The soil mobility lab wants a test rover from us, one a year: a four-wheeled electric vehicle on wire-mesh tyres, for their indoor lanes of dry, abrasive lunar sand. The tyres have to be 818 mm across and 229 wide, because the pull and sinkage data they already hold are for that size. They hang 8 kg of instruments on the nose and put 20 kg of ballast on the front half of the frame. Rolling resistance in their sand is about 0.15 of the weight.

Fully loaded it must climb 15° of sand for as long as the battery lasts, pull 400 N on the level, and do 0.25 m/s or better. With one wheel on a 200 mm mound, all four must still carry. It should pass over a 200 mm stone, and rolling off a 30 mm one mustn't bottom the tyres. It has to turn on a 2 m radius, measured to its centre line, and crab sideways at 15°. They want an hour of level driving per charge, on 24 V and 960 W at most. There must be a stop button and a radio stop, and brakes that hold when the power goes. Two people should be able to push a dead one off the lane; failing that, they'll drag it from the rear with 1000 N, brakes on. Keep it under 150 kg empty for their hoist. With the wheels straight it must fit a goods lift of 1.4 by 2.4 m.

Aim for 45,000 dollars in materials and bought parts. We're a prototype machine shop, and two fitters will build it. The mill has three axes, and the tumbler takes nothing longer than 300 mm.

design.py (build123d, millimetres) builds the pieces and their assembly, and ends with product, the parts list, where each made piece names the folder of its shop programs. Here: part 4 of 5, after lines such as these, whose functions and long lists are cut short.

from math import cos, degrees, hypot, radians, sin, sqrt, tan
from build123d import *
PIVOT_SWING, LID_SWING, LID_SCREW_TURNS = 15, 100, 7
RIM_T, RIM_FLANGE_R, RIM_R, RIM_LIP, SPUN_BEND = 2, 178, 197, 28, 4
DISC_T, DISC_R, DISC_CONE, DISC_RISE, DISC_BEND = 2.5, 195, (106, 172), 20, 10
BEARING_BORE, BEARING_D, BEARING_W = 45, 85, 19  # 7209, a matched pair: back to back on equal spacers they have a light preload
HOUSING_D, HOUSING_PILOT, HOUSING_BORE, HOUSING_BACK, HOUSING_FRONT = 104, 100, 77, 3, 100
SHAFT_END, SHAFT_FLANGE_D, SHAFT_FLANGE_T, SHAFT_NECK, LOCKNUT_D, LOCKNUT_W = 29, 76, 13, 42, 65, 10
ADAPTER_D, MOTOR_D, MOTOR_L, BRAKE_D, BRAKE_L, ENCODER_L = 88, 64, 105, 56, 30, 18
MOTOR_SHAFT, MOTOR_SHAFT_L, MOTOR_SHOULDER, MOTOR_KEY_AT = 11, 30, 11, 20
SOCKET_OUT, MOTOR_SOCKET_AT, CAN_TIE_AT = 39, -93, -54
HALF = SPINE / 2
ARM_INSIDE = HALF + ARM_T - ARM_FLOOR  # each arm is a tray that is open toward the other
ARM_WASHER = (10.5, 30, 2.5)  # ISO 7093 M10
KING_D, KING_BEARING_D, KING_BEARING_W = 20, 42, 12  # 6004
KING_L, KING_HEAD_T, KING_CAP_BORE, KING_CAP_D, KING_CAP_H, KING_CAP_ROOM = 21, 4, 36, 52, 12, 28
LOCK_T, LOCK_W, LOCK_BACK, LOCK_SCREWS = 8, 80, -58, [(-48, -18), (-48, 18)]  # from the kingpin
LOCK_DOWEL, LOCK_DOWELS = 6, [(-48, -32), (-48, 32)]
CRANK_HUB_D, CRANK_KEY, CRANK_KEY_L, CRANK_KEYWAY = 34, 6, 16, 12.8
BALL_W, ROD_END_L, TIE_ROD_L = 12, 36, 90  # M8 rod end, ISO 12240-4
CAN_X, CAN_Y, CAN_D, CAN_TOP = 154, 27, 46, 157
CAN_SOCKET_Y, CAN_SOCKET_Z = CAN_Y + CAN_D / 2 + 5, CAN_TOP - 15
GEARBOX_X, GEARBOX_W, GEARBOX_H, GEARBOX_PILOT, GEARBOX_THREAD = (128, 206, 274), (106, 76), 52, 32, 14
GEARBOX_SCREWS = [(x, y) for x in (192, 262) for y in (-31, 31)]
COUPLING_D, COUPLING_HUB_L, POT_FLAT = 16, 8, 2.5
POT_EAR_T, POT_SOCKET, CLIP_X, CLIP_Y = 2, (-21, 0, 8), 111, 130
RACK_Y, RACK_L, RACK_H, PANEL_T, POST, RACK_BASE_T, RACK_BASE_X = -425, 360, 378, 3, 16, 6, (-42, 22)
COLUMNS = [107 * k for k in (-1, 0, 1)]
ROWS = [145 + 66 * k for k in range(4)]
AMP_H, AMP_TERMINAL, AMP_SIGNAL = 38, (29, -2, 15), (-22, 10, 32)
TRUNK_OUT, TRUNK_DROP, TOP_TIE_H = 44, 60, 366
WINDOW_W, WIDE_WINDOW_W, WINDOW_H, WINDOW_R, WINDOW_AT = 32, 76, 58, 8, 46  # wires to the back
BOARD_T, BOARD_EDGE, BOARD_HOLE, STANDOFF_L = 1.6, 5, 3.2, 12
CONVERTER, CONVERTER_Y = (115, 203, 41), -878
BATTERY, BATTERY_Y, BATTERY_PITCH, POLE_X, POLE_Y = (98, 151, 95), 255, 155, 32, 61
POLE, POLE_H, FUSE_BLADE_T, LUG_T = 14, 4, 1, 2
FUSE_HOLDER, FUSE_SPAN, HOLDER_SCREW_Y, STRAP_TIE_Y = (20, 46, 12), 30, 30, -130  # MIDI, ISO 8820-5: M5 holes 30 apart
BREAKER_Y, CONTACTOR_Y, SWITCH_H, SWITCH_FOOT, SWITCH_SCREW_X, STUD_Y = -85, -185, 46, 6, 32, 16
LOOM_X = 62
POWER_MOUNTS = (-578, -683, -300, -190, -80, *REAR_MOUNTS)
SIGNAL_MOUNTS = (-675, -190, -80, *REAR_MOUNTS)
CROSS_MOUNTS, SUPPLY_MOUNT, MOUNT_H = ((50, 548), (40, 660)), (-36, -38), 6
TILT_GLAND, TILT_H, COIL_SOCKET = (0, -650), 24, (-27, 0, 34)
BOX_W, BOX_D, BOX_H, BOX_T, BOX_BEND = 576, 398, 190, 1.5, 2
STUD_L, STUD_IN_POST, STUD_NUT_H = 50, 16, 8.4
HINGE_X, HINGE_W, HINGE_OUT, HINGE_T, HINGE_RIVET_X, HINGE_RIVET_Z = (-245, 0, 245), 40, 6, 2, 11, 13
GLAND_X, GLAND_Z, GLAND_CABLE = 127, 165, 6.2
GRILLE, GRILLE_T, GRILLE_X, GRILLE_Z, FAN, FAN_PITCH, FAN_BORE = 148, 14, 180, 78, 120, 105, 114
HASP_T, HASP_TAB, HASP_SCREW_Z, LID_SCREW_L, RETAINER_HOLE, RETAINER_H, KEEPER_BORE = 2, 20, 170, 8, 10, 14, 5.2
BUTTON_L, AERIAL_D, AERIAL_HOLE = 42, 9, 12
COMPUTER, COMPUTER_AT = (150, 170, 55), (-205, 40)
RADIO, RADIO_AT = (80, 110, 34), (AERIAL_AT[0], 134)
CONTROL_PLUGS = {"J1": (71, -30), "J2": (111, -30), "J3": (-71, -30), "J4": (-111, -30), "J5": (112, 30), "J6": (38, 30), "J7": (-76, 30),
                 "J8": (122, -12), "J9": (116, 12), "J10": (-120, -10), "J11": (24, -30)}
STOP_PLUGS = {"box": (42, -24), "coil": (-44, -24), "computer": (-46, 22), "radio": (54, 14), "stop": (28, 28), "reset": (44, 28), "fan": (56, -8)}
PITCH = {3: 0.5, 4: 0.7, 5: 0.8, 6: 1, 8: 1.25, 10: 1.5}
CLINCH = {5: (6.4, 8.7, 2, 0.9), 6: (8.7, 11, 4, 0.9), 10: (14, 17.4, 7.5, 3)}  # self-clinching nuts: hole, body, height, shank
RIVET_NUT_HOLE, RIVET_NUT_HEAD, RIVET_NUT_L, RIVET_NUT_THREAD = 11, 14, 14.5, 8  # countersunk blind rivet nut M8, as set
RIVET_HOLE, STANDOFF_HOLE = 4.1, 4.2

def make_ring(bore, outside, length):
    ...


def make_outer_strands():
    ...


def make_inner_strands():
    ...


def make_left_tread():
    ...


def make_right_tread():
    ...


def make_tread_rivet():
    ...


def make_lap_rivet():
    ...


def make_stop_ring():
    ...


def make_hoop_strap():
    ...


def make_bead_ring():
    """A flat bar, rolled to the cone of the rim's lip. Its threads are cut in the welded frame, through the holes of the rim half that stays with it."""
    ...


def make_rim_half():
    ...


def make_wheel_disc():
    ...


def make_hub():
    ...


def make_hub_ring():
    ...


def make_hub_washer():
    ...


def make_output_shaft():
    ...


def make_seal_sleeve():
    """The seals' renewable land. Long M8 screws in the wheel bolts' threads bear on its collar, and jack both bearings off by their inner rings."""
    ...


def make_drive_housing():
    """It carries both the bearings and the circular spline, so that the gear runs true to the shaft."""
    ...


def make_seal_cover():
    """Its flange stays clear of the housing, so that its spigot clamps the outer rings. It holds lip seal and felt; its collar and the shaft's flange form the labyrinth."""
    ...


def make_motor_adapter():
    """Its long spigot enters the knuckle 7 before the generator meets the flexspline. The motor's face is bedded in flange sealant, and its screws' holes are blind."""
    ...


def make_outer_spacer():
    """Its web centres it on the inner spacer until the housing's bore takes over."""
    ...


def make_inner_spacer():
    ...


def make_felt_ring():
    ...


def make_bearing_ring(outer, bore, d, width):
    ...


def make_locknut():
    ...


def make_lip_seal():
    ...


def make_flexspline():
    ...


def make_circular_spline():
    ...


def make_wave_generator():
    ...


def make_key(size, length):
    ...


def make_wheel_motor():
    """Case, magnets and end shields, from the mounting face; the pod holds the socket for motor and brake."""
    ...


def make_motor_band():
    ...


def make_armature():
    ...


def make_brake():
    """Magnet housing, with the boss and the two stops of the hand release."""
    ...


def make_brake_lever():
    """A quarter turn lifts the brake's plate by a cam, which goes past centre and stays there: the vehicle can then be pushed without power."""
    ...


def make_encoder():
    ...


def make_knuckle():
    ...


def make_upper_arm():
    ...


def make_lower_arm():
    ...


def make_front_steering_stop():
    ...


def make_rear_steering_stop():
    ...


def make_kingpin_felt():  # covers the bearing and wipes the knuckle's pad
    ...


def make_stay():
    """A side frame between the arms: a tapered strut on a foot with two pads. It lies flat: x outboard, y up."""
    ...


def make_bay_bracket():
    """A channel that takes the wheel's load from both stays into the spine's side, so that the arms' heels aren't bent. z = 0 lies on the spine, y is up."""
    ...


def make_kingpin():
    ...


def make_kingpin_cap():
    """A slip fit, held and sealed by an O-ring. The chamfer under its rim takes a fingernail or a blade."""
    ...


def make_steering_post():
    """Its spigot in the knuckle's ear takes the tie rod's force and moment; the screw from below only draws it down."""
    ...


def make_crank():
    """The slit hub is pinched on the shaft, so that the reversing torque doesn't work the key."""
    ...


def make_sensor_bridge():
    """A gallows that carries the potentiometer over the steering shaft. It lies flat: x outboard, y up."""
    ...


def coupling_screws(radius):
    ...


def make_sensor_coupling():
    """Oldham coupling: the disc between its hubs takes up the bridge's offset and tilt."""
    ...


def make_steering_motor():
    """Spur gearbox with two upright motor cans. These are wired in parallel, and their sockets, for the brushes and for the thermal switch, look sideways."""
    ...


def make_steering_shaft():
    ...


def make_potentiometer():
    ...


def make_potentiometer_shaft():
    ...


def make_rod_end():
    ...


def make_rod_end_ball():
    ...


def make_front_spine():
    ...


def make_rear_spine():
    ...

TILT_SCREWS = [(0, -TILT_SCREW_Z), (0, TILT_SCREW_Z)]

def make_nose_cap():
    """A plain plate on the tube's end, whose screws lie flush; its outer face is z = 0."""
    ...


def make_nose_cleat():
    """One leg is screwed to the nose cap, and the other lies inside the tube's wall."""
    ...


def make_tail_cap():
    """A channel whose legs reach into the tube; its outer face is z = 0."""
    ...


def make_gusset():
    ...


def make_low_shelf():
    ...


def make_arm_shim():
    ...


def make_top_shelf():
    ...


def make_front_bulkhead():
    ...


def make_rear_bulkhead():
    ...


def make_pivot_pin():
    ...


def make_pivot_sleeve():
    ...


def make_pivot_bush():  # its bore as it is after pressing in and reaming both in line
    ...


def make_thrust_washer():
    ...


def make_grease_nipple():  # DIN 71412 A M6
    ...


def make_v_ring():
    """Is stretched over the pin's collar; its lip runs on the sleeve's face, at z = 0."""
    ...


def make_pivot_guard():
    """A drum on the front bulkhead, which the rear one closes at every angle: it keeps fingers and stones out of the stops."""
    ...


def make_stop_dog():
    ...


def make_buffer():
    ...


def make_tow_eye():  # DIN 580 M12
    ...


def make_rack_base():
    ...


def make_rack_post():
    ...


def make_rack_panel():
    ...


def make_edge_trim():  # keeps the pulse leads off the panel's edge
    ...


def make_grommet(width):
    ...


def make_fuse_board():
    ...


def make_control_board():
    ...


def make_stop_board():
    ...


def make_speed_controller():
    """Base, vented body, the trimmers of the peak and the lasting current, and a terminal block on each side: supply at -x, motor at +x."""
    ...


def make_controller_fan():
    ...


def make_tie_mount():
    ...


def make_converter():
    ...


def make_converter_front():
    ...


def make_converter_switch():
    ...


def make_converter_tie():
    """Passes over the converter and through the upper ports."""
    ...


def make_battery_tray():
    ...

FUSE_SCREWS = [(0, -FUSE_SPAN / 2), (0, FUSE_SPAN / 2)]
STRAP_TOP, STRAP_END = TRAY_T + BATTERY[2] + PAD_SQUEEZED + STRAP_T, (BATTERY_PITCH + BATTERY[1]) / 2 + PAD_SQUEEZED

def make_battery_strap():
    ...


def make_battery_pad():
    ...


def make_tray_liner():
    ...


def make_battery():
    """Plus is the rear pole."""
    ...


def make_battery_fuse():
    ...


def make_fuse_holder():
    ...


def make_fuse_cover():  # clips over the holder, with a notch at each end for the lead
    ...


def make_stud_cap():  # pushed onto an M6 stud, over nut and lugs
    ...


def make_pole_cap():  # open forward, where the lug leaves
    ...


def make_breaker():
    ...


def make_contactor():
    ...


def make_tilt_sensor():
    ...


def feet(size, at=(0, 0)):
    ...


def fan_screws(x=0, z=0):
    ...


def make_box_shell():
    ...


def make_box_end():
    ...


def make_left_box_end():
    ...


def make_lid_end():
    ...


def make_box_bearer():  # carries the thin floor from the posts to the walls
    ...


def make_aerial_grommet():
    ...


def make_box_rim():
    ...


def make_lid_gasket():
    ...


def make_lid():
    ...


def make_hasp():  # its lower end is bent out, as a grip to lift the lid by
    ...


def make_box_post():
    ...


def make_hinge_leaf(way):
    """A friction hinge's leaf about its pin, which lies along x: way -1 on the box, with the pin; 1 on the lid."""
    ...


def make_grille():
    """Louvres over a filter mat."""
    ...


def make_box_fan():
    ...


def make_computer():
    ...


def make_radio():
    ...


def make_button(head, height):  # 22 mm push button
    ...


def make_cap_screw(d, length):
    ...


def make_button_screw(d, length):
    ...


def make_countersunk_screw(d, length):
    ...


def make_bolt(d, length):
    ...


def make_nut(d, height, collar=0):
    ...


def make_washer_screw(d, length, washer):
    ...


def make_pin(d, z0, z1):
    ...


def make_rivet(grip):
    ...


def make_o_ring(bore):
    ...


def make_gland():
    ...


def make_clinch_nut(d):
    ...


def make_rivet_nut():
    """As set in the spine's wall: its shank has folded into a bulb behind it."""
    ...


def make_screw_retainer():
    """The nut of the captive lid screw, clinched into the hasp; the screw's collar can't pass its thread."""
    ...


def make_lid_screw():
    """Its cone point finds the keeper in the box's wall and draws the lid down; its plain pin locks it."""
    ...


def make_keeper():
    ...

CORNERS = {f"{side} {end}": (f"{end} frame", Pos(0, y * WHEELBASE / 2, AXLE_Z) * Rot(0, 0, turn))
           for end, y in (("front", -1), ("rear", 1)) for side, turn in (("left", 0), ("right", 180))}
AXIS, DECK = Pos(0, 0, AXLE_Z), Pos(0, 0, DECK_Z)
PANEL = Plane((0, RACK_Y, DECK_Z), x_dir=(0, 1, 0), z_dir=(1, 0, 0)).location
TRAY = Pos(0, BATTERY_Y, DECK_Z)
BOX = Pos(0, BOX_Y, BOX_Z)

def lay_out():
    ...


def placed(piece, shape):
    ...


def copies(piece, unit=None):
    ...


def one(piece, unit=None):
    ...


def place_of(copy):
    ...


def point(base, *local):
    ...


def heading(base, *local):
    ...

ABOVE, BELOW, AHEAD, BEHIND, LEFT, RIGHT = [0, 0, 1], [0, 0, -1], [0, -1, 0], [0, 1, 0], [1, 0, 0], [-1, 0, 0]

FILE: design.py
def parts_list():
    plate, sheet, bright, dark = "aluminium 6061-T6", "aluminium 5052-H32", "aluminium", "#6e6458 paint"
    made = {
        ("spring steel", "zinc steel"): ["Outer strands", "Inner strands"],
        ("stainless spring steel 301", "stainless steel"): ["Left tread", "Right tread"],
        ("titanium grade 2", "titanium"): ["Stop ring", "Hoop strap", "Bead ring"], (sheet, "#c9b458 anodised aluminium"): ["Tread rivet", "Lap rivet"],
        (sheet, dark): ["Rim half", "Wheel disc"], (plate, dark): ["Hub"], (plate, "black paint"): ["Hub ring", "Hub washer"],
        (sheet, bright): ["Nose cap", "Tail cap", "Battery tray", "Battery strap", "Lid", "Lid end", "Hasp", "Arm shim"],
        (sheet, "#4a4038 paint"): ["Rack panel"], (sheet, "white paint"): ["Box shell", "Box end", "Left box end", "Box rim"],
        (plate, "white paint"): ["Box bearer"], (sheet, "black paint"): ["Bay bracket"], ("aluminium 6063-T6", bright): ["Nose cleat"],
        (plate, bright): ["Drive housing", "Seal cover", "Motor adapter", "Knuckle", "Upper arm", "Lower arm", "Stay", "Sensor bridge", "Kingpin cap",
                          "Front spine", "Rear spine", "Gusset", "Top shelf", "Low shelf", "Front bulkhead", "Rear bulkhead", "Pivot sleeve",
                          "Stop dog", "Pivot guard", "Front steering stop", "Rear steering stop", "Rack base", "Rack post", "Box post"],
        ("aluminium 7075-T6", bright): ["Crank", "Steering post"],
        ("alloy steel 42CrMo4", "steel"): ["Output shaft", "Seal sleeve", "Pivot pin"], ("steel C45", "steel"): ["Inner spacer", "Outer spacer"],
        ("stainless steel 303", "stainless steel"): ["Kingpin", "Thrust washer"],
        ("phosphor bronze", "bronze"): ["Pivot bush"], ("felt", "felt"): ["Felt ring", "Kingpin felt"],
        ("rubber EPDM", "black rubber"): ["Buffer"], ("foam", "black rubber"): ["Lid gasket", "Battery pad", "Tray liner"],
        ("FR4", "green plastic"): ["Fuse board", "Control board", "Stop board"]}
    standard = {  # all these screws and studs go in with medium threadlocker
        "ISO4762 M3x8": ["Sensor screw"], "ISO7380 M3x6": ["Controller screw", "Board screw"],
        "ISO4762 M4x8": ["Unit screw"], "ISO4762 M4x10": ["Deck screw"], "ISO4762 M4x20": ["Cover screw", "Spline screw"],
        "ISO7380 M4x35": ["Fan screw"], "ISO7380 M4x6": ["Mount screw"], "ISO10642 M3x8": ["Bead screw", "Nose screw"], "ISO10642 M3x10": ["Tilt screw"],
        "ISO4762 M5x16": ["Motor screw", "Bridge screw"], "ISO4762 M6x16": ["Flexspline screw"], "ISO4762 M5x12": ["Panel screw"],
        "ISO7380 M6x12": ["Cap screw"], "ISO7380 M6x16": ["Hub screw", "Stay screw", "Gearbox screw"],
        "ISO7380 M6x20": ["Bracket screw"], "ISO10642 M8x20": ["Rack post screw"],
        "ISO7380 M8x20": ["Box screw", "Bay screw"], "ISO4762 M8x20": ["Pivot screw", "Crank pin screw", "Drive bolt", "Stop screw"], "ISO4762 M8x25": ["Post screw"],
        "ISO4762 M8x30": ["Wheel bolt", "Pinch screw"], "ISO4762 M10x40": ["Kingpin screw"],
        "ISO4017 M10x30": ["Arm bolt"], "ISO4026 M4x5": ["Coupling set screw"], "ISO4032 M10": ["Stud nut"],
        "ISO7040 M12": ["Tow nut"], "ISO7040 M16": ["Pivot nut"], "ISO4035 M8": ["Jam nut"], "CLINCH M6": ["Cap nut", "Bracket nut"], "ISO2338 8x16": ["Arm dowel"],
        f"ROD M8x{TIE_ROD_L}": ["Tie rod"], f"ROD M10x{STUD_L}": ["Post stud"], "RIVET 4x6.5": ["Rim rivet"], "RIVET 4x3.5": ["Box rivet", "Wall rivet"],
        "STANDOFF M3x12": ["Standoff"], f"ISO2338 {LOCK_DOWEL}x{2 * LOCK_T}": ["Stop dowel"]}
    black, grey = "black plastic", "light grey plastic"
    units = {  # piece: finish, grams
        "brushed DC servo motor 24 V 90 W, 0.6 N m at 1400 rpm and 5.5 A, with thermal switch 110 C, 500-line encoder, "
        "and spring-applied brake 1 N m with latching hand release and its contact": {
            "Wheel motor": ("black paint", 970), "Armature": ("copper", 580), "Brake": ("zinc steel", 300), "Brake disc": ("steel", 30),
            "Encoder": (black, 40), "Code disc": ("stainless steel", 4), "Brake lever": ("#c0281e paint", 22)},
        "strain wave reducer component set, size 25, 160:1, 67 N m, repeated peak 176 N m": {
            "Flexspline": ("steel", 90), "Circular spline": ("steel", 180), "Wave generator": ("steel", 150)},
        "geared DC motor 24 V 40 W, two motors on one parallel-shaft gearbox, 4 rpm, 45 N m, peak 90 N m, with thermal switch 110 C": {
            "Steering motor": ("zinc steel", 1500), "Steering shaft": ("steel", 550)},
        "Oldham coupling 16 x 22, bores 6, for 1 mm of offset and 3 degrees": {"Sensor coupling": (bright, 9)},
        "sealed deep groove ball bearing 6004-2RS, 20 x 42 x 12": {"Kingpin bearing inner": ("steel", 35), "Kingpin bearing outer": ("steel", 34)},
        "V-ring seal VS-50 NBR": {"V ring": ("black rubber", 6)}, "grease nipple DIN 71412 A M6": {"Grease nipple": ("zinc steel", 3)},
        "servo potentiometer 10 kOhm, 6 mm shaft": {"Potentiometer": (bright, 25), "Potentiometer shaft": ("stainless steel", 7)},
        "angular contact ball bearing 7209 B, 45 x 85 x 19, matched for light preload": {"Wheel bearing inner": ("steel", 225), "Wheel bearing outer": ("steel", 195)},
        "rod end SI 8, female M8": {"Rod end": ("zinc steel", 32), "Rod end ball": ("chrome", 10)},
        "bearing locknut KMK 9 M45x1.5, with locking insert": {"Locknut": ("steel", 120)},
        "rotary shaft lip seal 52 x 68 x 8 NBR": {"Lip seal": ("black rubber", 15)},
        "ORING 81x2": {"Cover O ring": ("black rubber", 1)}, "ORING 96x2": {"Adapter O ring": ("black rubber", 1)}, "ORING 32x2": {"Cap O ring": ("black rubber", 0.4)},
        "parallel key DIN 6885 A 4 x 4 x 14": {"Motor key": ("steel", 2)}, "parallel key DIN 6885 A 6 x 6 x 16": {"Crank key": ("steel", 4)},
        "cap screw M4x8 with captive washer 15 and locking patch": {"Generator screw": ("zinc steel", 3)},
        "self-clinching nut M10": {"Arm nut": ("zinc steel", 11)}, "large washer ISO 7093, 10.5 x 30 x 2.5": {"Arm washer": ("stainless steel", 12)},
        "countersunk steel blind rivet nut M8, knurled, for an 11 hole and a grip of 1.5 to 4.5": {"Bay nut": ("zinc steel", 6)},
        "eye bolt DIN 580 M12": {"Tow eye": ("zinc steel", 170)},
        "captive screw latch M6 with knurled knob, coned pin and clinch retainer": {"Lid screw": ("stainless steel", 21), "Screw retainer": ("stainless steel", 11)},
        "self-clinching plain bush, bore 5.2": {"Keeper": ("stainless steel", 0.7)},
        "four-quadrant DC motor speed controller 24 V 12 A, peak and lasting (I2t) current limits set by trimmers, pulse input, off without pulses, with fan": {
            "Speed controller": (grey, 95), "Controller fan": (black, 18)},
        "DC converter 24 V to 12 V 120 W with voltmeter": {
            "Converter": ("black paint", 800), "Converter front": ("#8c2632 plastic", 40), "Converter switch": ("white plastic", 1)},
        "nylon cable tie 5 x 500": {"Converter tie": ("white plastic", 3)}, "self-adhesive cable tie mount with M4 hole": {"Tie mount": ("white plastic", 1)},
        "nylon band with two cable saddles": {"Motor band": ("white plastic", 3)}, "nylon cable gland M16x1.5, for 4 to 8 mm": {"Gland": ("white plastic", 8)},
        "nylon gland locknut M16x1.5": {"Gland nut": ("white plastic", 2)}, "rubber edge trim for 3 mm sheet": {"Edge trim": ("black rubber", 7)},
        "rubber grommet for a 32 x 58 window": {"Grommet": ("black rubber", 2)}, "rubber grommet for a 76 x 58 window": {"Wide grommet": ("black rubber", 3)},
        "sealed deep-cycle lead-acid battery 6-DZF-12, 12 V 12 Ah at the two-hour rate, M5 poles": {"Battery": ("dark grey plastic", 4100)},
        "terminal screw M5x12 with captive spring washer": {"Pole screw": ("stainless steel", 4)}, "insulating clip for an M6 stud": {"Stud cap": ("#b02a22 plastic", 2)},
        "MIDI fuse holder with M5 inserts": {"Fuse holder": (black, 20)}, "clip cover for a MIDI fuse holder": {"Fuse cover": (black, 5)},
        "MIDI bolt-down fuse 50 A 32 V": {"Battery fuse": (black, 5)}, "insulating clip for a battery pole": {"Pole cap": (black, 2)},
        "rubber grommet for a 12 hole, bore 9": {"Aerial grommet": ("black rubber", 1)},
        "thermal circuit breaker 40 A 48 V DC with isolating switch": {"Breaker": (black, 130)},
        "DC contactor 100 A, coil 12 V 4 W": {"Contactor": (black, 250)},
        "two-axis tilt sensor 5 V": {"Tilt sensor": (bright, 90)},
        "friction torque hinge 40 x 43, 1.2 N m": {"Hinge box leaf": ("stainless steel", 25), "Hinge lid leaf": ("stainless steel", 20)},
        "louvred filter grille 148 x 148": {"Filter grille": ("#c4ced4 plastic", 110)}, "axial fan 120 x 25, 12 V 2 W": {"Box fan": (black, 130)},
        "embedded computer and data logger 12 V 15 W, RS-485, Ethernet": {"Computer": (bright, 900)},
        "Ethernet radio modem 12 V 3 W with remote stop relay and aerial": {"Radio": (black, 250)},
        "latching emergency stop button 22 mm, NC, 24 V 3 A": {"Stop button": ("#c0281e plastic", 60)},
        "push button 22 mm, NO, 24 V 3 A": {"Reset button": (black, 35)}, "ring nut M22x1": {"Button nut": (black, 3)}}

    def thread(d, pitch, x, y, z0, z1, male=False):
        return {"male": male, "d": d, "pitch": pitch, "from": [x, y, z0], "to": [x, y, z1]}

    pieces = {name: {"folder": name.lower().replace(" ", "_"), "material": material, "finish": finish} for (material, finish), names in made.items() for name in names}
    pieces |= {name: {"bought": size, "finish": "stainless steel"} for size, names in standard.items() for name in names}
    pieces |= {name: {"bought": unit, "finish": finish, "grams": grams} for unit, parts in units.items() for name, (finish, grams) in parts.items()}
    for name in ("Outer strands", "Inner strands", "Left tread", "Right tread", "Converter tie", "Motor band"):
        pieces[name]["flexible"] = True
    for name in ("Tread rivet", "Lap rivet", "Bay nut"):
        pieces[name]["set"] = True
    pieces["Bead screw"]["finish"] = dark  # the flush heads are painted over with the rim
    for name in ("Nose screw", "Tilt screw"):  # screws of 7075, which lie flush and are brushed with the nose cap to one plain face
        pieces[name]["finish"] = bright
    for name in ("Rim rivet", "Wheel bolt", "Spline screw", "Flexspline screw", "Pinch screw", "Stop screw"):  # these screws are class 12.9
        pieces[name]["finish"] = "blackened steel"
    for name, threads in {
            "Locknut": [thread(BEARING_BORE, 1.5, 0, 0, 0, LOCKNUT_W)], "Armature": [thread(4, 0.7, 0, 0, MOTOR_SHAFT_L, MOTOR_SHAFT_L - 10)],
            "Rod end": [{"male": False, "d": 8, "pitch": 1.25, "from": [ROD_END_L, 0, 0], "to": [ROD_END_L - 17, 0, 0]}],
            "Sensor coupling": [{"male": False, "d": 4, "pitch": 0.7, "from": point(screw), "to": point(screw, 0, 0, -5)} for screw in coupling_screws(COUPLING_D / 2)],
            "Grease nipple": [thread(6, 1, 0, 0, 0, -5.5, True)], "Pole screw": [thread(5, 0.8, 0, 0, 0, -11, True)],
            "Fuse holder": [thread(5, 0.8, x, y, FUSE_HOLDER[2], FUSE_HOLDER[2] - 10) for x, y in FUSE_SCREWS],
            "Arm nut": [thread(10, 1.5, 0, 0, -CLINCH[10][3], CLINCH[10][2])], "Generator screw": [thread(4, 0.7, 0, 0, 0, -7, True)],
            "Bay nut": [thread(8, 1.25, 0, 0, RIVET_NUT_THREAD - RIVET_NUT_L, -RIVET_NUT_L)],
            "Tow eye": [thread(12, 1.75, 0, 0, 0, -22, True)], "Lid screw": [thread(6, 1, 0, 0, RETAINER_H, 0, True)],
            "Screw retainer": [thread(6, 1, 0, 0, RETAINER_H, LID_SCREW_TURNS * PITCH[6])],
            "Tilt sensor": [thread(3, 0.5, x, y, 0, -9) for x, y in TILT_SCREWS],
            "Steering motor": [thread(6, 1, x, y, ARM_INSIDE, ARM_INSIDE - GEARBOX_THREAD) for x, y in GEARBOX_SCREWS],
            "Battery": [thread(5, 0.8, POLE_X, y, BATTERY[2] + POLE_H, BATTERY[2] + POLE_H - 10) for y in (-POLE_Y, POLE_Y)],
            "Filter grille": [thread(4, 0.7, x, y, 0, 10) for x, y in fan_screws()],
            "Computer": [thread(4, 0.7, x, y, 0, 9) for x, y in feet(COMPUTER)], "Radio": [thread(4, 0.7, x, y, 0, 9) for x, y in feet(RADIO)],
            "Stop button": [thread(22, 1, 0, 0, 0, -12, True)], "Reset button": [thread(22, 1, 0, 0, 0, -12, True)],
            "Gland": [thread(16, 1.5, 0, 0, 0, -8, True)], "Gland nut": [thread(16, 1.5, 0, 0, 0, 5)], "Button nut": [thread(22, 1, 0, 0, 0, 6)]}.items():
        pieces[name]["threads"] = threads
    return pieces


# ======== Wiring
# Rails: 24 V 40 A from two batteries, through a 50 A fuse, breaker and contactor to the fuse board; 24 V 5 A from behind the breaker to the converter,
#   and 7.5 A to the charging socket, J8 of the fuse board; 12 V 3 A from the converter to control board and box; 5 V 0.5 A from the control board
#   to encoders, potentiometers and tilt sensor. All drives at their rating draw 31 A, and all at their limit 38 A.
# Each corner has three speed controllers, for wheel motor, steering motor and brake, on the harness "Motors"; each gives the limit below
#   for 10 s, then folds back to its motor's rated amps. That climbs 25 degrees of sand empty and 18 loaded, without end. The fuses guard the wires.
#   Their pulses come from J5 to J7 of the control board ("Pulses"), their supply from J2 to J4 of the fuse board ("Feed").
# Encoders and potentiometers reach J1 to J4 of the control board, and the tilt sensor J8, by the screened cables of "Signals".
#   Each screen's drain wire has a pin of its own, grounded at the control board; at a sensor it ends on a blind pin.
# The eight motors' thermal switches, and the contacts of the brakes' hand levers, lie in one closed loop (LOOP0 to LOOP8) through the same plugs.
#   A hot motor, a brake released by hand or a broken wire clears the control board's latch: all pulses stop, and the brakes fall in.
# Stop button, radio contact, reset button and fan plug into the stop board. Its relay feeds COIL through "Rear signals". A stop drops the contactor,
#   drops the fuse board's relay that alone feeds the brakes, and through "Sense" clears the control board's latch, which shuts off all pulses.
#   Reset only brings the supply back; the latch waits for a new start command from the operator.

LOADS = {"wheel": {"amps": 5.5, "limit": 6, "fuse": 10, "wire": "AWG16 flex"}, "steering": {"amps": 1.7, "limit": 2.8, "fuse": 4, "wire": "AWG20 flex"},
         "brake": {"amps": 0.3, "limit": 1, "fuse": 2, "wire": "AWG20 flex"}}
CHANNELS = [(name, use) for name in CORNERS for use in LOADS]  # in the order of the speed controllers
MAIN_AMPS, AUX_AMPS, BOX_AMPS = 38, 1.3, 2.1
PINS = {"supply": ["AUX", "GND", "+24V"], "aux": ["AUX_FUSED", "GND"], "converter": ["CONVERTED", "GND"], "tilt": ["+5V", "GND", "PITCH", "ROLL"],
        "box": ["+12V", "GND", "BUS_A", "BUS_B"], "coil": ["COIL", "GND"], "sense": ["COIL", "GND", "VOLTS"], "computer": ["+12V", "GND", "BUS_A", "BUS_B"],
        "radio": ["+12V", "GND", "CLEAR", "ARMED"], "stop": ["CHAIN", "CLEAR"], "reset": ["ARMED", "HELD"], "fan": ["+12V", "GND"]}
CORE_COLOURS = ("red", "black", "white", "green", "yellow", "blue")
TERMINAL_LEAD, TRUNK_STEP, PULSE_LEADS = 60, 68, (318, 248, 173, 103)  # free lengths on the rack
MOTOR_LOOP, ENCODER_LOOP = 338, 353  # free lengths across a kingpin


def corner_pins(n):
    """Encoder and wheel motor's loop, with their screen; potentiometer, with its screen; steering motor's loop."""
    first, middle, last = (f"LOOP{2 * n + k}" for k in (-2, -1, 0))
    return ["+5V", "GND", f"A{n}", f"B{n}", first, middle, "GND", "+5V", "GND", f"ANGLE{n}", "GND", middle, last]


def pulse_pins(column):
    return [net for row in range(4) for net in (f"PULSE{4 * column + row + 1}", "GND")]


class Harness(dict):
    def __init__(self, name, after="Box screw-1"):
        super().__init__(name=name, after=after, ends={}, holds={}, runs=[], wires=[], cables=[])

    def board(self, name, piece, ref, **more):
        self["ends"][name] = {"board": one(piece), "ref": ref, "keyed": "by label and by the lead's length", **more}
        return name

    def end(self, name, copy, by, at, out, row=None, **more):
        """at, out and row are in the piece's own frame."""
        base = place_of(copy)
        self["ends"][name] = {"on": copy, "by": by, "at": point(base, *at), "out": heading(base, *out), **({"row": heading(base, *row)} if row else {}), **more}
        return name

    def hold(self, name, copy, at, along, how="tie"):
        base = place_of(copy)
        self["holds"][name] = {**({"by": how, "on": copy} if how == "tape" else {how: copy}), "at": point(base, *at), "along": heading(base, *along)}
        return name

    def mount(self, base, x, y, across):
        """Ties a bundle so thick to the mount that stands there."""
        return self.tie(min(copies("Tie mount"), key=lambda mount: (place_of(mount).position - (base * Pos(x, y)).position).length), across)

    def tie(self, copy, across):
        return self.hold(copy.lower().replace("-", " "), copy, (0, 0, MOUNT_H + across / 2), (1, 0, 0))

    def run(self, *stations, **more):
        """Ends and holds in turn, with the free length and the points that lead from one to the next."""
        self["runs"].append({"via": list(stations), **more})

    def pair(self, nets, start, end, size, amps, pins=((1, 2), (1, 2)), colours=CORE_COLOURS):
        self["wires"] += [[net, f"{start}.{a}", f"{end}.{b}", f"{size} {colour}", amps] for net, a, b, colour in zip(nets, *pins, colours)]

    def cable(self, kind, d, start, end, nets, amps=0.05, first=1, screen=None):
        """screen: the net of the drain wire, which takes the pin after the cores."""
        cores = [[net, str(first + k), str(1 + k), CORE_COLOURS[k], amps if k < 2 else 0.02] for k, net in enumerate(nets)]
        if screen:
            cores.append([screen, str(first + len(nets)), str(1 + len(nets)), "bare", 0])
        self["cables"].append({"kind": f"{len(nets)}x{kind}", "d": d, "from": start, "to": end, "cores": cores})


def trunk(harness, column, side):
    """The terminals on one side of a column of controllers, tied down the panel; gives the lowest tie."""
    above, x = None, COLUMNS[column] + side * TRUNK_OUT
    for row in (3, 2, 1, 0):
        number = 4 * column + row + 1
        tie = harness.hold(f"tie {number}", "Rack panel-1", (x, ROWS[row] - TRUNK_DROP, 5.5 - 0.5 * row), (0, 1, 0))
        harness.run(harness.end(f"controller {number}", f"Speed controller-{number}", "ferrule", (side * AMP_TERMINAL[0], *AMP_TERMINAL[1:]),
                                (0, -1, 0), (0, 0, 1), pitch=9), TERMINAL_LEAD, tie)
        if above:
            harness.run(above, TRUNK_STEP, point(PANEL, x, (ROWS[row] + ROWS[row + 1]) / 2 - TRUNK_DROP, 11), tie)
        above = tie
    return above


def supply_harnesses():
    size, pole, stud = "10 mm2 flex", BATTERY[2] + POLE_H, (0, 0, 1)
    link, lead, loom = Harness("Battery link"), Harness("Fuse lead"), Harness("Supply")
    link.run(link.end("front", "Battery-1", "ring M5", (POLE_X, POLE_Y, pole), (1, 0, 0), stud), 62, point(TRAY, 65, 0, pole + 5),
             link.end("rear", "Battery-2", "ring M5", (POLE_X, -POLE_Y, pole), (1, 0, 0), stud))
    link["wires"].append(["MIDDLE", "front.1", "rear.1", f"{size} black", MAIN_AMPS])
    lead.run(lead.end("plus", "Battery-2", "ring M5", (POLE_X, POLE_Y, pole), (0, -1, 0), stud), 114,
             lead.end("fuse", "Battery fuse-1", "ring M5", (0, FUSE_SPAN / 2, FUSE_BLADE_T), (0, 1, 0), stud))
    lead["wires"].append(["PLUS", "plus.1", "fuse.1", f"{size} red", MAIN_AMPS])
    fuse = loom.end("fuse", "Battery fuse-1", "ring M5", (0, -FUSE_SPAN / 2, FUSE_BLADE_T), (0, -1, 0), stud)
    minus = loom.end("minus", "Battery-1", "ring M5", (POLE_X, -POLE_Y, pole), (0, 1, 0), stud)
    for name, copy, y, out in (("breaker in", "Breaker-1", -1, (-1, 0, 0)), ("breaker out", "Breaker-1", 1, (1, 0, 0)),
                               ("contactor in", "Contactor-1", 1, (1, 0, 0)), ("aux", "Contactor-1", 1, (-1, 0, 0)), ("contactor out", "Contactor-1", -1, (0, -1, 0))):
        loom.end(name, copy, "ring M6", (0, y * STUD_Y, SWITCH_H + 1.5 * (name == "aux")), out, stud)
    strap, deck = loom.hold("strap", "Battery strap-1", (0, STRAP_TIE_Y, STRAP_TOP + 7), (0, 1, 0)), loom.mount(DECK, *SUPPLY_MOUNT, 13)
    post, board = loom.tie(copies("Tie mount", "rack")[1], 12.8), loom.board("fuse board", "Fuse board", "J1", out=BELOW, amps=76, mm2=16)
    loom.run(fuse, 107, strap)
    loom.run(minus, 125, point(TRAY, 20, STRAP_TIE_Y + 50, STRAP_TOP + 18), strap)
    loom.run(strap, 220, point(DECK, -5, 75, STRAP_TOP), point(DECK, -22, 32, 50), deck, cover="braid")
    loom.run(deck, 100, point(DECK, -42, -85, 36), "breaker in")
    loom.run("breaker out", 145, point(DECK, 48, -119, SWITCH_H + 6), "contactor in")
    loom.run(deck, 250, point(DECK, -38, -110, 16), point(DECK, -48, -190, 56), post)
    loom.run("aux", 115, point(DECK, -34, -195, 62), post)
    loom.run("contactor out", 65, post, 105, point(DECK, -22, -302, 75), board)
    loom["wires"] += [[net, f"{start}.1", end, f"{size} {colour}", amps] for net, start, end, colour, amps in (
        ("BATTERY", fuse, "breaker in.1", "red", MAIN_AMPS), ("AUX", "breaker out", "contactor in.1", "red", MAIN_AMPS), ("AUX", "aux", f"{board}.1", "red", AUX_AMPS),
        ("GND", minus, f"{board}.2", "black", MAIN_AMPS), ("+24V", "contactor out", f"{board}.3", "red", MAIN_AMPS))]
    return [link, lead, loom]


def sense_harness():
    loom = Harness("Sense")
    start, end = loom.board("fuse board", "Fuse board", "J7"), loom.board("control board", "Control board", "J11")
    loom.run(start, 70, end, cover="twisted")
    loom.pair(PINS["sense"], start, end, "AWG24", 0.01, (range(1, 4),) * 2)
    return loom


def feed_harness(column):
    loom, x = Harness(f"Feed {column + 1}"), COLUMNS[column] - TRUNK_OUT
    plug = loom.board("fuse board", "Fuse board", f"J{column + 2}")
    loom.run(trunk(loom, column, -1), 149 if column else 160, point(PANEL, x, 60, 6), point(PANEL, x + 3, 44, -12), point(PANEL, x + 8, 66, -28), plug)
    for row in range(4):
        number = 4 * column + row + 1
        load = LOADS[CHANNELS[number - 1][1]]
        loom.pair((f"FUSED{number}", "GND"), plug, f"controller {number}", load["wire"], load["amps"], ((row + 5, row + 1), (1, 2)))
    return loom


def pulse_harness(column):
    loom, x, ref = Harness(f"Pulses {column + 1}"), COLUMNS[column] - TRUNK_OUT, f"J{column + 5}"
    plug, top = loom.board("control board", "Control board", ref), loom.hold("top", "Rack panel-1", (x, TOP_TIE_H, -PANEL_T - 2.6), (0, 1, 0))
    loom.run(top, 98 if column else 112, point(PANEL, (x - CONTROL_PLUGS[ref][0]) / 2, RACK_H - 52, -40), plug)
    for row in range(4):
        number = 4 * column + row + 1
        socket = loom.end(f"controller {number}", f"Speed controller-{number}", "Dupont 3", AMP_SIGNAL, (-1, 0, 0), (0, 1, 0), keyed="by the lead's length")
        loom.run(socket, PULSE_LEADS[row], point(PANEL, x - 6, ROWS[row] + 32, 38), point(PANEL, x - 3, RACK_H + 24 - 3 * row, 16), top, cover="bonded")
        loom.pair(pulse_pins(column)[2 * row:2 * row + 2], plug, socket, "AWG24", 0.01, ((2 * row + 1, 2 * row + 2), (1, 3)), ("white", "grey"))
    return loom


def motor_harness():
    loom, mounts = Harness("Motors"), {}
    front, middle, rear = (trunk(loom, column, 1) for column in range(3))
    for name, (_, origin) in CORNERS.items():
        mounts[name] = loom.mount(origin * Pos(0, 0, HALF), CLIP_X, -CLIP_Y, 7)
        can = loom.hold(f"{name} can", one("Motor band", name), (-MOTOR_D / 2 - MOUNT_H - 3.2, 0, 0), (0, 0, 1))
        loom.run(mounts[name], MOTOR_LOOP, point(origin, 230, -135, 56), point(origin, 310, -115, 25), point(origin, 330, -65, 5), can, cover="twisted")
        loom.run(can, 30, loom.end(f"{name} wheel", one("Wheel motor", name), "Mini-Fit 2x2", (1 - SOCKET_OUT, 0, MOTOR_SOCKET_AT), (0, 0, 1), (0, 1, 0)))
        loom.run(mounts[name], 130, point(origin, CAN_X - 8, -118, 126),
                 loom.end(f"{name} steering", one("Steering motor", name), "Mini-Fit 2x1", (CAN_X, -CAN_SOCKET_Y, CAN_SOCKET_Z), (0, -1, 0), (1, 0, 0)))
    deck = [loom.mount(DECK, LOOM_X, y, 7 if y < -300 else 9.5) for y in POWER_MOUNTS]
    across = [loom.mount(DECK, x, y, 7) for x, y in CROSS_MOUNTS]
    loom.run(front, 150, point(DECK, 30, -504, 52), deck[0], 108, deck[1], 110, point(DECK, 70, -740, 14), mounts["left front"], cover="ties")
    loom.run(front, 156, point(DECK, -20, -487, 52), mounts["right front"])
    loom.run(middle, 245, point(PANEL, 60, 40, 6), point(PANEL, 56, 30, -18), point(DECK, -55, -465, 18), mounts["right front"], cover="ties")
    loom.run(middle, 155, point(DECK, 35, -367, 35), deck[2], 113, deck[3], 112, deck[4], 172, deck[5], 117, deck[6], 117, deck[7], 112, deck[8],
             116, point(DECK, 70, 479, 14), mounts["left rear"], cover="ties")
    loom.run(rear, 155, point(DECK, 35, -261, 35), deck[3])
    loom.run(deck[8], 133, across[0], 117, across[1], 219, point(DECK, 10, 733, 12), point(DECK, -52, 755, 12), mounts["right rear"], cover="ties")
    for number, (name, use) in enumerate(CHANNELS, 1):
        end, pins = (f"{name} wheel", (3, 4)) if use == "brake" else (f"{name} {use}", (1, 2))
        loom.pair((f"OUT{number}+", f"OUT{number}-"), f"controller {number}", end, LOADS[use]["wire"], LOADS[use]["amps"], ((1, 2), pins))
    return loom


def corner_signals(loom, name):
    """A corner's encoder, potentiometer and thermal switches; gives their plug on the control board and the corner's mount."""
    origin, n = CORNERS[name][1], list(CORNERS).index(name) + 1
    plug, mount = loom.board(name, "Control board", f"J{n}"), loom.mount(origin * Pos(0, 0, HALF), CLIP_X, CLIP_Y, 9)
    can = loom.hold(f"{name} can", one("Motor band", name), (MOTOR_D / 2 + MOUNT_H + 2.6, 0, 0), (0, 0, 1))
    encoder = loom.end(f"{name} encoder", one("Encoder", name), "JST XH 7", (SOCKET_OUT, 0, -2), (0, 0, 1), (0, 1, 0))
    angle = loom.end(f"{name} angle", one("Potentiometer", name), "JST XH 4", POT_SOCKET, (-1, 0, 0), (0, 1, 0))
    heat = loom.end(f"{name} heat", one("Steering motor", name), "JST XH 2", (CAN_X, CAN_SOCKET_Y, CAN_SOCKET_Z), (0, 1, 0), (1, 0, 0))
    loom.run(mount, ENCODER_LOOP, point(origin, 220, 140, 56), point(origin, 305, 135, 30), point(origin, 331, 80, 8), can, 90, encoder)
    loom.run(mount, 230, point(origin, 176, 126, 130), point(origin, 208, 76, 166), angle)
    loom.run(mount, 135, point(origin, CAN_X - 8, 114, 126), heat, cover="twisted")
    loom.cable("0.14 screened robot cable", 5, plug, encoder, corner_pins(n)[:6], screen="GND")
    loom.cable("0.14 screened robot cable", 4, plug, angle, corner_pins(n)[7:10], first=8, screen="GND")
    loom.pair(corner_pins(n)[11:], plug, heat, "AWG26 flex", 0.01, ((12, 13), (1, 2)), ("white", "grey"))
    return plug, mount


def front_signal_harness():
    loom = Harness("Front signals")
    (left, left_mount), (right, right_mount) = (corner_signals(loom, name) for name in ("left front", "right front"))
    post, deck = loom.tie(copies("Tie mount", "rack")[0], 11), loom.mount(DECK, -LOOM_X, SIGNAL_MOUNTS[0], 9)
    tilt, supply, aux = loom.board("tilt", "Control board", "J8"), loom.board("12 V", "Control board", "J9"), loom.board("24 V", "Fuse board", "J5")
    converter = loom.end("converter", "Converter-1", "Mini-Fit 2x2", (-30, CONVERTER[1] / 2, 20), (0, 1, 0), (1, 0, 0))
    sensor = loom.end("sensor", "Tilt sensor-1", "JST XH 5", (0, 0, -TILT_H), (0, 0, -1), (1, 0, 0), fitted_in_place=True)
    loom.run(left, 430, point(DECK, -85, -507, 193), point(DECK, -85, -517, 90), point(DECK, -10, -514, 30), point(DECK, 50, -503, 18), left_mount, cover="ties")
    for plug, length, lead in ((right, 160, (-68, -563, 206)), (tilt, 180, (-72, -578, 220)), (supply, 213, (-82, -590, 234)), (aux, 83, (-46, -580, 180))):
        loom.run(plug, length, point(DECK, *lead), post)
    loom.run(post, 188, point(DECK, -48, -613, 40), deck, 120, point(DECK, -70, -738, 14), right_mount)
    loom.run(deck, 105, converter)
    loom.run(post, 150, loom.hold("gland", one("Gland", "front"), (0, 0, 12), (0, 0, 1), "by"), 408, point(DECK, 0, -730, -66), sensor)
    loom.cable("0.25 screened cable", GLAND_CABLE, tilt, sensor, PINS["tilt"], screen="GND")
    loom.pair(PINS["aux"], aux, converter, "AWG20", AUX_AMPS)
    loom.pair(PINS["converter"], converter, supply, "AWG20", BOX_AMPS + 0.2, ((3, 4), (1, 2)))
    return loom


def rear_signal_harness():
    loom = Harness("Rear signals")
    (left, left_mount), (right, right_mount) = (corner_signals(loom, name) for name in ("left rear", "right rear"))
    post, link, relay = loom.tie(copies("Tie mount", "rack")[2], 15), loom.board("link", "Control board", "J10"), loom.board("relay", "Fuse board", "J6")
    deck = [loom.mount(DECK, -LOOM_X, y, 11 if y > 300 else 15) for y in SIGNAL_MOUNTS[1:]]
    coil = loom.end("contactor", "Contactor-1", "Mini-Fit 2x1", COIL_SOCKET, (-1, 0, 0), (0, 1, 0))
    across = [loom.mount(DECK, -x, y, 8.5) for x, y in CROSS_MOUNTS]
    for plug, length, lead in ((left, 180, (-70, -312, 208)), (right, 160, (-68, -282, 208)), (link, 188, (-84, -268, 215)), (relay, 130, (-62, -280, 190))):
        loom.run(plug, length, point(DECK, *lead), post)
    loom.run(post, 180, point(DECK, -54, -252, 50), deck[0], 112, deck[1], 173, point(DECK, -LOOM_X, 0, 33), deck[2], 117, deck[3], 117, deck[4],
             112, deck[5], 116, point(DECK, -70, 479, 14), right_mount)
    loom.run(deck[5], 133, across[0], 117, across[1], 224, point(DECK, -10, 733, 28), point(DECK, 52, 755, 18), left_mount, cover="ties")
    loom.run(coil, 132, point(DECK, -66, -162, 34), deck[1])
    for use, gland, way, length in (("box", copies("Gland", "box")[1], 1, 558), ("coil", copies("Gland", "box")[0], -1, 490)):
        plug = loom.board(use, "Stop board", f"J{list(STOP_PLUGS).index(use) + 1}", fitted_in_place=True)
        loom.run(deck[3], length, point(DECK, -80, 290, 70), point(DECK, 60 * way - 40, 336, 210), point(DECK, way * (GLAND_X - 10), 346, 320),
                 loom.hold(f"{use} gland", gland, (0, 0, 12), (0, 0, 1), "by"), 303, point(BOX, way * 70, -56, 134), plug)
    loom.cable("0.5 screened robot cable", GLAND_CABLE, link, "box", PINS["box"], BOX_AMPS, screen="GND>SCREEN")
    loom.cable("0.75 robot cable", GLAND_CABLE, "coil", relay, PINS["coil"], 0.35)
    loom.pair(PINS["coil"], relay, coil, "AWG20", 0.35, ((3, 4), (1, 2)))
    return loom


def box_harnesses():
    found = []
    for use, copy, by, at, out, length, lead, amps in (
            ("computer", "Computer-1", "Micro-Fit 2x2", (COMPUTER[0] / 2, -20, 30), (1, 0, 0), 105, (-75, 21, 58), 1.3),
            ("radio", "Radio-1", "Micro-Fit 2x2", (-20, -RADIO[1] / 2, 17), (0, -1, 0), 213, (125, 22, 60), 0.4),
            ("stop", "Stop button-1", "ferrule", (0, 0, -BUTTON_L), (0, 0, -1), 165, (16, 76, 84), 0.4),
            ("reset", "Reset button-1", "ferrule", (0, 0, -BUTTON_L), (0, 0, -1), 165, (58, 76, 84), 0.1),
            ("fan", "Box fan-1", "lead", (-FAN / 2, 0, 12), (-1, 0, 0), 232, (76, -104, 80), 0.2)):
        loom = Harness(f"{use.title()} lead")
        plug = loom.board("stop board", "Stop board", f"J{list(STOP_PLUGS).index(use) + 1}")
        unit = loom.end(use, copy, by, at, out, (0, 0, 1) if out[2] == 0 else (1, 0, 0), **({"pitch": 10} if by == "ferrule" else {}))
        loom.run(plug, length, point(BOX, *lead), unit, cover="twisted")
        loom.pair(PINS[use], plug, use, "AWG22", amps, (range(1, 5),) * 2)
        found.append(loom)
    loom = Harness("Network")
    loom.run(loom.end("computer", "Computer-1", "RJ45", (COMPUTER[0] / 2, 65, 17), (1, 0, 0), (0, 1, 0)), 289,
             loom.end("radio", "Radio-1", "RJ45", (-RADIO[0] / 2, -10, 17), (-1, 0, 0), (0, 1, 0)))
    loom["cables"].append({"kind": "Cat6 patch cable", "d": 5.5, "from": "computer", "to": "radio", "amps": 0.05})
    return found + [loom]


def harnesses():
    return [*supply_harnesses(), sense_harness(), *map(feed_harness, range(3)), *map(pulse_harness, range(3)), motor_harness(),
            front_signal_harness(), rear_signal_harness(), *box_harnesses()]


if __name__ == "__main__":
    lay_out()
    assembly = Compound(children=[
        *placed("Front spine", make_front_spine()),  # Front spine
        *placed("Cap screw", make_button_screw(6, 12)),  # Cap screw
        *placed("Bay nut", make_rivet_nut()),  # Bay nut
        *placed("Bay screw", make_button_screw(8, 20)),  # Bay screw
        *placed("Tie mount", make_tie_mount()),  # Tie mount
        *placed("Mount screw", make_button_screw(4, 6)),  # Mount screw
        *placed("Rear spine", make_rear_spine()),  # Rear spine
        *placed("Front bulkhead", make_front_bulkhead()),  # Front bulkhead
        *placed("Pivot pin", make_pivot_pin()),  # Pivot pin
        *placed("Pivot screw", make_cap_screw(8, 20)),  # Pivot screw
        *placed("Stop dog", make_stop_dog()),  # Stop dog
        *placed("Pivot guard", make_pivot_guard()),  # Pivot guard
        *placed("Buffer", make_buffer()),  # Buffer
        *placed("Thrust washer", make_thrust_washer()),  # Thrust washer
        *placed("Pivot nut", make_nut(16, 14.8, 4.8)),  # Pivot nut
        *placed("Rear bulkhead", make_rear_bulkhead()),  # Rear bulkhead
        *placed("Pivot sleeve", make_pivot_sleeve()),  # Pivot sleeve
        *placed("Pivot bush", make_pivot_bush()),  # Pivot bush
        *placed("V ring", make_v_ring()),  # V ring
        *placed("Grease nipple", make_grease_nipple()),  # Grease nipple
        *placed("Nose cap", make_nose_cap()),  # Nose cap
        *placed("Nose cleat", make_nose_cleat()),  # Nose cleat
        *placed("Nose screw", make_countersunk_screw(3, 8)),  # Nose screw
        *placed("Cap nut", make_clinch_nut(6)),  # Cap nut
        *placed("Tilt sensor", make_tilt_sensor()),  # Tilt sensor
        *placed("Tilt screw", make_countersunk_screw(3, 10)),  # Tilt screw
        *placed("Tail cap", make_tail_cap()),  # Tail cap

        *placed("Tow eye", make_tow_eye()),  # Tow eye
        *placed("Tow nut", make_nut(12, 10.8, 3.6)),  # Tow nut
        *placed("Gusset", make_gusset()),  # Gusset
        *placed("Top shelf", make_top_shelf()),  # Top shelf
        *placed("Low shelf", make_low_shelf()),  # Low shelf
        *placed("Upper arm", make_upper_arm()),  # Upper arm
        *placed("Lower arm", make_lower_arm()),  # Lower arm
        *placed("Arm shim", make_arm_shim()),  # Arm shim
        *placed("Arm bolt", make_bolt(10, 30)),  # Arm bolt
        *placed("Arm washer", make_ring(*ARM_WASHER)),  # Arm washer
        *placed("Arm nut", make_clinch_nut(10)),  # Arm nut
        *placed("Arm dowel", make_pin(8, 0, 16)),  # Arm dowel
        *placed("Kingpin bearing outer", make_bearing_ring(True, KING_D, KING_BEARING_D, KING_BEARING_W)),  # Kingpin bearing outer
        *placed("Kingpin felt", make_kingpin_felt()),  # Kingpin felt
        *placed("Cap O ring", make_o_ring(KING_CAP_BORE - 4)),  # Cap O ring
        *placed("Front steering stop", make_front_steering_stop()),  # Front steering stop
        *placed("Rear steering stop", make_rear_steering_stop()),  # Rear steering stop
        *placed("Stop screw", make_cap_screw(8, 20)),  # Stop screw
        *placed("Stop dowel", make_pin(LOCK_DOWEL, 0, 2 * LOCK_T)),  # Stop dowel
        *placed("Kingpin cap", make_kingpin_cap()),  # Kingpin cap
        *placed("Stay", make_stay()),  # Stay
        *placed("Stay screw", make_button_screw(6, 16)),  # Stay screw
        *placed("Bay bracket", make_bay_bracket()),  # Bay bracket
        *placed("Bracket nut", make_clinch_nut(6)),  # Bracket nut
        *placed("Bracket screw", make_button_screw(6, 20)),  # Bracket screw
        *placed("Steering motor", make_steering_motor()),  # Steering motor
        *placed("Gearbox screw", make_button_screw(6, 16)),  # Gearbox screw
        *placed("Sensor bridge", make_sensor_bridge()),  # Sensor bridge
        *placed("Bridge screw", make_cap_screw(5, 16)),  # Bridge screw
        *placed("Potentiometer", make_potentiometer()),  # Potentiometer
        *placed("Sensor screw", make_cap_screw(3, 8)),  # Sensor screw
        *placed("Steering shaft", make_steering_shaft()),  # Steering shaft
        *placed("Crank key", make_key(CRANK_KEY, CRANK_KEY_L)),  # Crank key
        *placed("Crank", make_crank()),  # Crank
        *placed("Pinch screw", make_cap_screw(8, 30)),  # Pinch screw
        *placed("Sensor coupling", make_sensor_coupling()),  # Sensor coupling
        *placed("Coupling set screw", make_pin(4, -5, 0)),  # Coupling set screw
        *placed("Potentiometer shaft", make_potentiometer_shaft()),  # Potentiometer shaft
        *placed("Rod end ball", make_rod_end_ball()),  # Rod end ball
        *placed("Crank pin screw", make_cap_screw(8, 20)),  # Crank pin screw
        *placed("Steering post", make_steering_post()),  # Steering post
        *placed("Post screw", make_cap_screw(8, 25)),  # Post screw
        *placed("Rod end", make_rod_end()),  # Rod end
        *placed("Jam nut", make_nut(8, 4)),  # Jam nut
        *placed("Tie rod", make_pin(8, -TIE_ROD_L, 0)),  # Tie rod
        *placed("Output shaft", make_output_shaft()),  # Output shaft
        *placed("Seal sleeve", make_seal_sleeve()),  # Seal sleeve
        *placed("Wheel bearing inner", make_bearing_ring(False, BEARING_BORE, BEARING_D, BEARING_W)),  # Wheel bearing inner
        *placed("Inner spacer", make_inner_spacer()),  # Inner spacer
        *placed("Locknut", make_locknut()),  # Locknut
        *placed("Flexspline", make_flexspline()),  # Flexspline
        *placed("Flexspline screw", make_cap_screw(6, 16)),  # Flexspline screw
        *placed("Knuckle", make_knuckle()),  # Knuckle
        *placed("Kingpin bearing inner", make_bearing_ring(False, KING_D, KING_BEARING_D, KING_BEARING_W)),  # Kingpin bearing inner
        *placed("Kingpin", make_kingpin()),  # Kingpin
        *placed("Kingpin screw", make_cap_screw(10, 40)),  # Kingpin screw
        *placed("Drive housing", make_drive_housing()),  # Drive housing
        *placed("Drive bolt", make_cap_screw(8, 20)),  # Drive bolt
        *placed("Wheel bearing outer", make_bearing_ring(True, BEARING_BORE, BEARING_D, BEARING_W)),  # Wheel bearing outer
        *placed("Outer spacer", make_outer_spacer()),  # Outer spacer
        *placed("Seal cover", make_seal_cover()),  # Seal cover
        *placed("Lip seal", make_lip_seal()),  # Lip seal
        *placed("Felt ring", make_felt_ring()),  # Felt ring
        *placed("Cover O ring", make_o_ring(BEARING_D - 4)),  # Cover O ring
        *placed("Cover screw", make_cap_screw(4, 20)),  # Cover screw
        *placed("Motor adapter", make_motor_adapter()),  # Motor adapter
        *placed("Adapter O ring", make_o_ring(HOUSING_PILOT - 4)),  # Adapter O ring
        *placed("Circular spline", make_circular_spline()),  # Circular spline
        *placed("Spline screw", make_cap_screw(4, 20)),  # Spline screw
        *placed("Wheel motor", make_wheel_motor()),  # Wheel motor
        *placed("Brake", make_brake()),  # Brake
        *placed("Brake lever", make_brake_lever()),  # Brake lever
        *placed("Encoder", make_encoder()),  # Encoder
        *placed("Motor band", make_motor_band()),  # Motor band
        *placed("Motor screw", make_cap_screw(5, 16)),  # Motor screw
        *placed("Armature", make_armature()),  # Armature
        *placed("Brake disc", make_ring(7.95, 44, 5.6)),  # Brake disc
        *placed("Code disc", make_ring(7.95, 30, 2)),  # Code disc
        *placed("Motor key", make_key(4, 14)),  # Motor key
        *placed("Wave generator", make_wave_generator()),  # Wave generator
        *placed("Generator screw", make_washer_screw(4, 8, 15)),  # Generator screw
        *placed("Outer strands", make_outer_strands()),  # Outer strands
        *placed("Inner strands", make_inner_strands()),  # Inner strands
        *placed("Left tread", make_left_tread()),  # Left tread
        *placed("Right tread", make_right_tread()),  # Right tread
        *placed("Tread rivet", make_tread_rivet()),  # Tread rivet
        *placed("Lap rivet", make_lap_rivet()),  # Lap rivet
        *placed("Stop ring", make_stop_ring()),  # Stop ring
        *placed("Hoop strap", make_hoop_strap()),  # Hoop strap
        *placed("Bead ring", make_bead_ring()),  # Bead ring
        *placed("Rim half", make_rim_half()),  # Rim half
        *placed("Bead screw", make_countersunk_screw(3, 8)),  # Bead screw
        *placed("Wheel disc", make_wheel_disc()),  # Wheel disc
        *placed("Rim rivet", make_rivet(DISC_T + 2 * RIM_T)),  # Rim rivet
        *placed("Hub", make_hub()),  # Hub
        *placed("Hub ring", make_hub_ring()),  # Hub ring
        *placed("Hub screw", make_button_screw(6, 16)),  # Hub screw
        *placed("Hub washer", make_hub_washer()),  # Hub washer
        *placed("Wheel bolt", make_cap_screw(8, 30)),  # Wheel bolt
        *placed("Converter", make_converter()),  # Converter
        *placed("Converter front", make_converter_front()),  # Converter front
        *placed("Converter switch", make_converter_switch()),  # Converter switch
        *placed("Converter tie", make_converter_tie()),  # Converter tie
        *placed("Breaker", make_breaker()),  # Breaker
        *placed("Contactor", make_contactor()),  # Contactor
        *placed("Deck screw", make_cap_screw(4, 10)),  # Deck screw
        *placed("Gland", make_gland()),  # Gland
        *placed("Rack base", make_rack_base()),  # Rack base
        *placed("Rack post", make_rack_post()),  # Rack post
        *placed("Rack post screw", make_countersunk_screw(8, 20)),  # Rack post screw
        *placed("Rack panel", make_rack_panel()),  # Rack panel
        *placed("Edge trim", make_edge_trim()),  # Edge trim
        *placed("Grommet", make_grommet(WINDOW_W)),  # Grommet
        *placed("Wide grommet", make_grommet(WIDE_WINDOW_W)),  # Wide grommet
        *placed("Panel screw", make_cap_screw(5, 12)),  # Panel screw
        *placed("Speed controller", make_speed_controller()),  # Speed controller
        *placed("Controller fan", make_controller_fan()),  # Controller fan
        *placed("Controller screw", make_button_screw(3, 6)),  # Controller screw
        *placed("Fuse board", make_fuse_board()),  # Fuse board
        *placed("Standoff", make_ring(3, STANDOFF_HOLE, STANDOFF_L)),  # Standoff
        *placed("Board screw", make_button_screw(3, 6)),  # Board screw
        *placed("Control board", make_control_board()),  # Control board
        *placed("Stop board", make_stop_board()),  # Stop board
        *placed("Battery tray", make_battery_tray()),  # Battery tray
        *placed("Battery", make_battery()),  # Battery
        *placed("Battery pad", make_battery_pad()),  # Battery pad
        *placed("Battery strap", make_battery_strap()),  # Battery strap
        *placed("Tray liner", make_tray_liner()),  # Tray liner
        *placed("Fuse holder", make_fuse_holder()),  # Fuse holder
        *placed("Battery fuse", make_battery_fuse()),  # Battery fuse
        *placed("Fuse cover", make_fuse_cover()),  # Fuse cover
        *placed("Stud cap", make_stud_cap()),  # Stud cap
        *placed("Pole screw", make_washer_screw(5, 12, 10)),  # Pole screw
        *placed("Pole cap", make_pole_cap()),  # Pole cap
        *placed("Box shell", make_box_shell()),  # Box shell
        *placed("Box end", make_box_end()),  # Box end
        *placed("Left box end", make_left_box_end()),  # Left box end
        *placed("Wall rivet", make_rivet(BOX_T + 2)),  # Wall rivet
        *placed("Box rim", make_box_rim()),  # Box rim
        *placed("Box bearer", make_box_bearer()),  # Box bearer
        *placed("Lid gasket", make_lid_gasket()),  # Lid gasket
        *placed("Box post", make_box_post()),  # Box post
        *placed("Post stud", make_pin(10, -STUD_L, 0)),  # Post stud
        *placed("Stud nut", make_nut(10, STUD_NUT_H)),  # Stud nut
        *placed("Box screw", make_button_screw(8, 20)),  # Box screw
        *placed("Hinge box leaf", make_hinge_leaf(-1)),  # Hinge box leaf
        *placed("Box rivet", make_rivet(BOX_T + HINGE_T)),  # Box rivet
        *placed("Gland nut", make_nut(16, 5)),  # Gland nut
        *placed("Filter grille", make_grille()),  # Filter grille
        *placed("Box fan", make_box_fan()),  # Box fan
        *placed("Fan screw", make_button_screw(4, 35)),  # Fan screw
        *placed("Unit screw", make_cap_screw(4, 8)),  # Unit screw
        *placed("Computer", make_computer()),  # Computer
        *placed("Radio", make_radio()),  # Radio
        *placed("Aerial grommet", make_aerial_grommet()),  # Aerial grommet
        *placed("Stop button", make_button(40, 32)),  # Stop button
        *placed("Reset button", make_button(23, 12)),  # Reset button
        *placed("Button nut", make_ring(22, 30, 6)),  # Button nut
        *placed("Keeper", make_keeper()),  # Keeper
        *placed("Lid", make_lid()),  # Lid
        *placed("Lid end", make_lid_end()),  # Lid end
        *placed("Hinge lid leaf", make_hinge_leaf(1)),  # Hinge lid leaf
        *placed("Hasp", make_hasp()),  # Hasp
        *placed("Screw retainer", make_screw_retainer()),  # Screw retainer
        *placed("Lid screw", make_lid_screw()),  # Lid screw
    ])
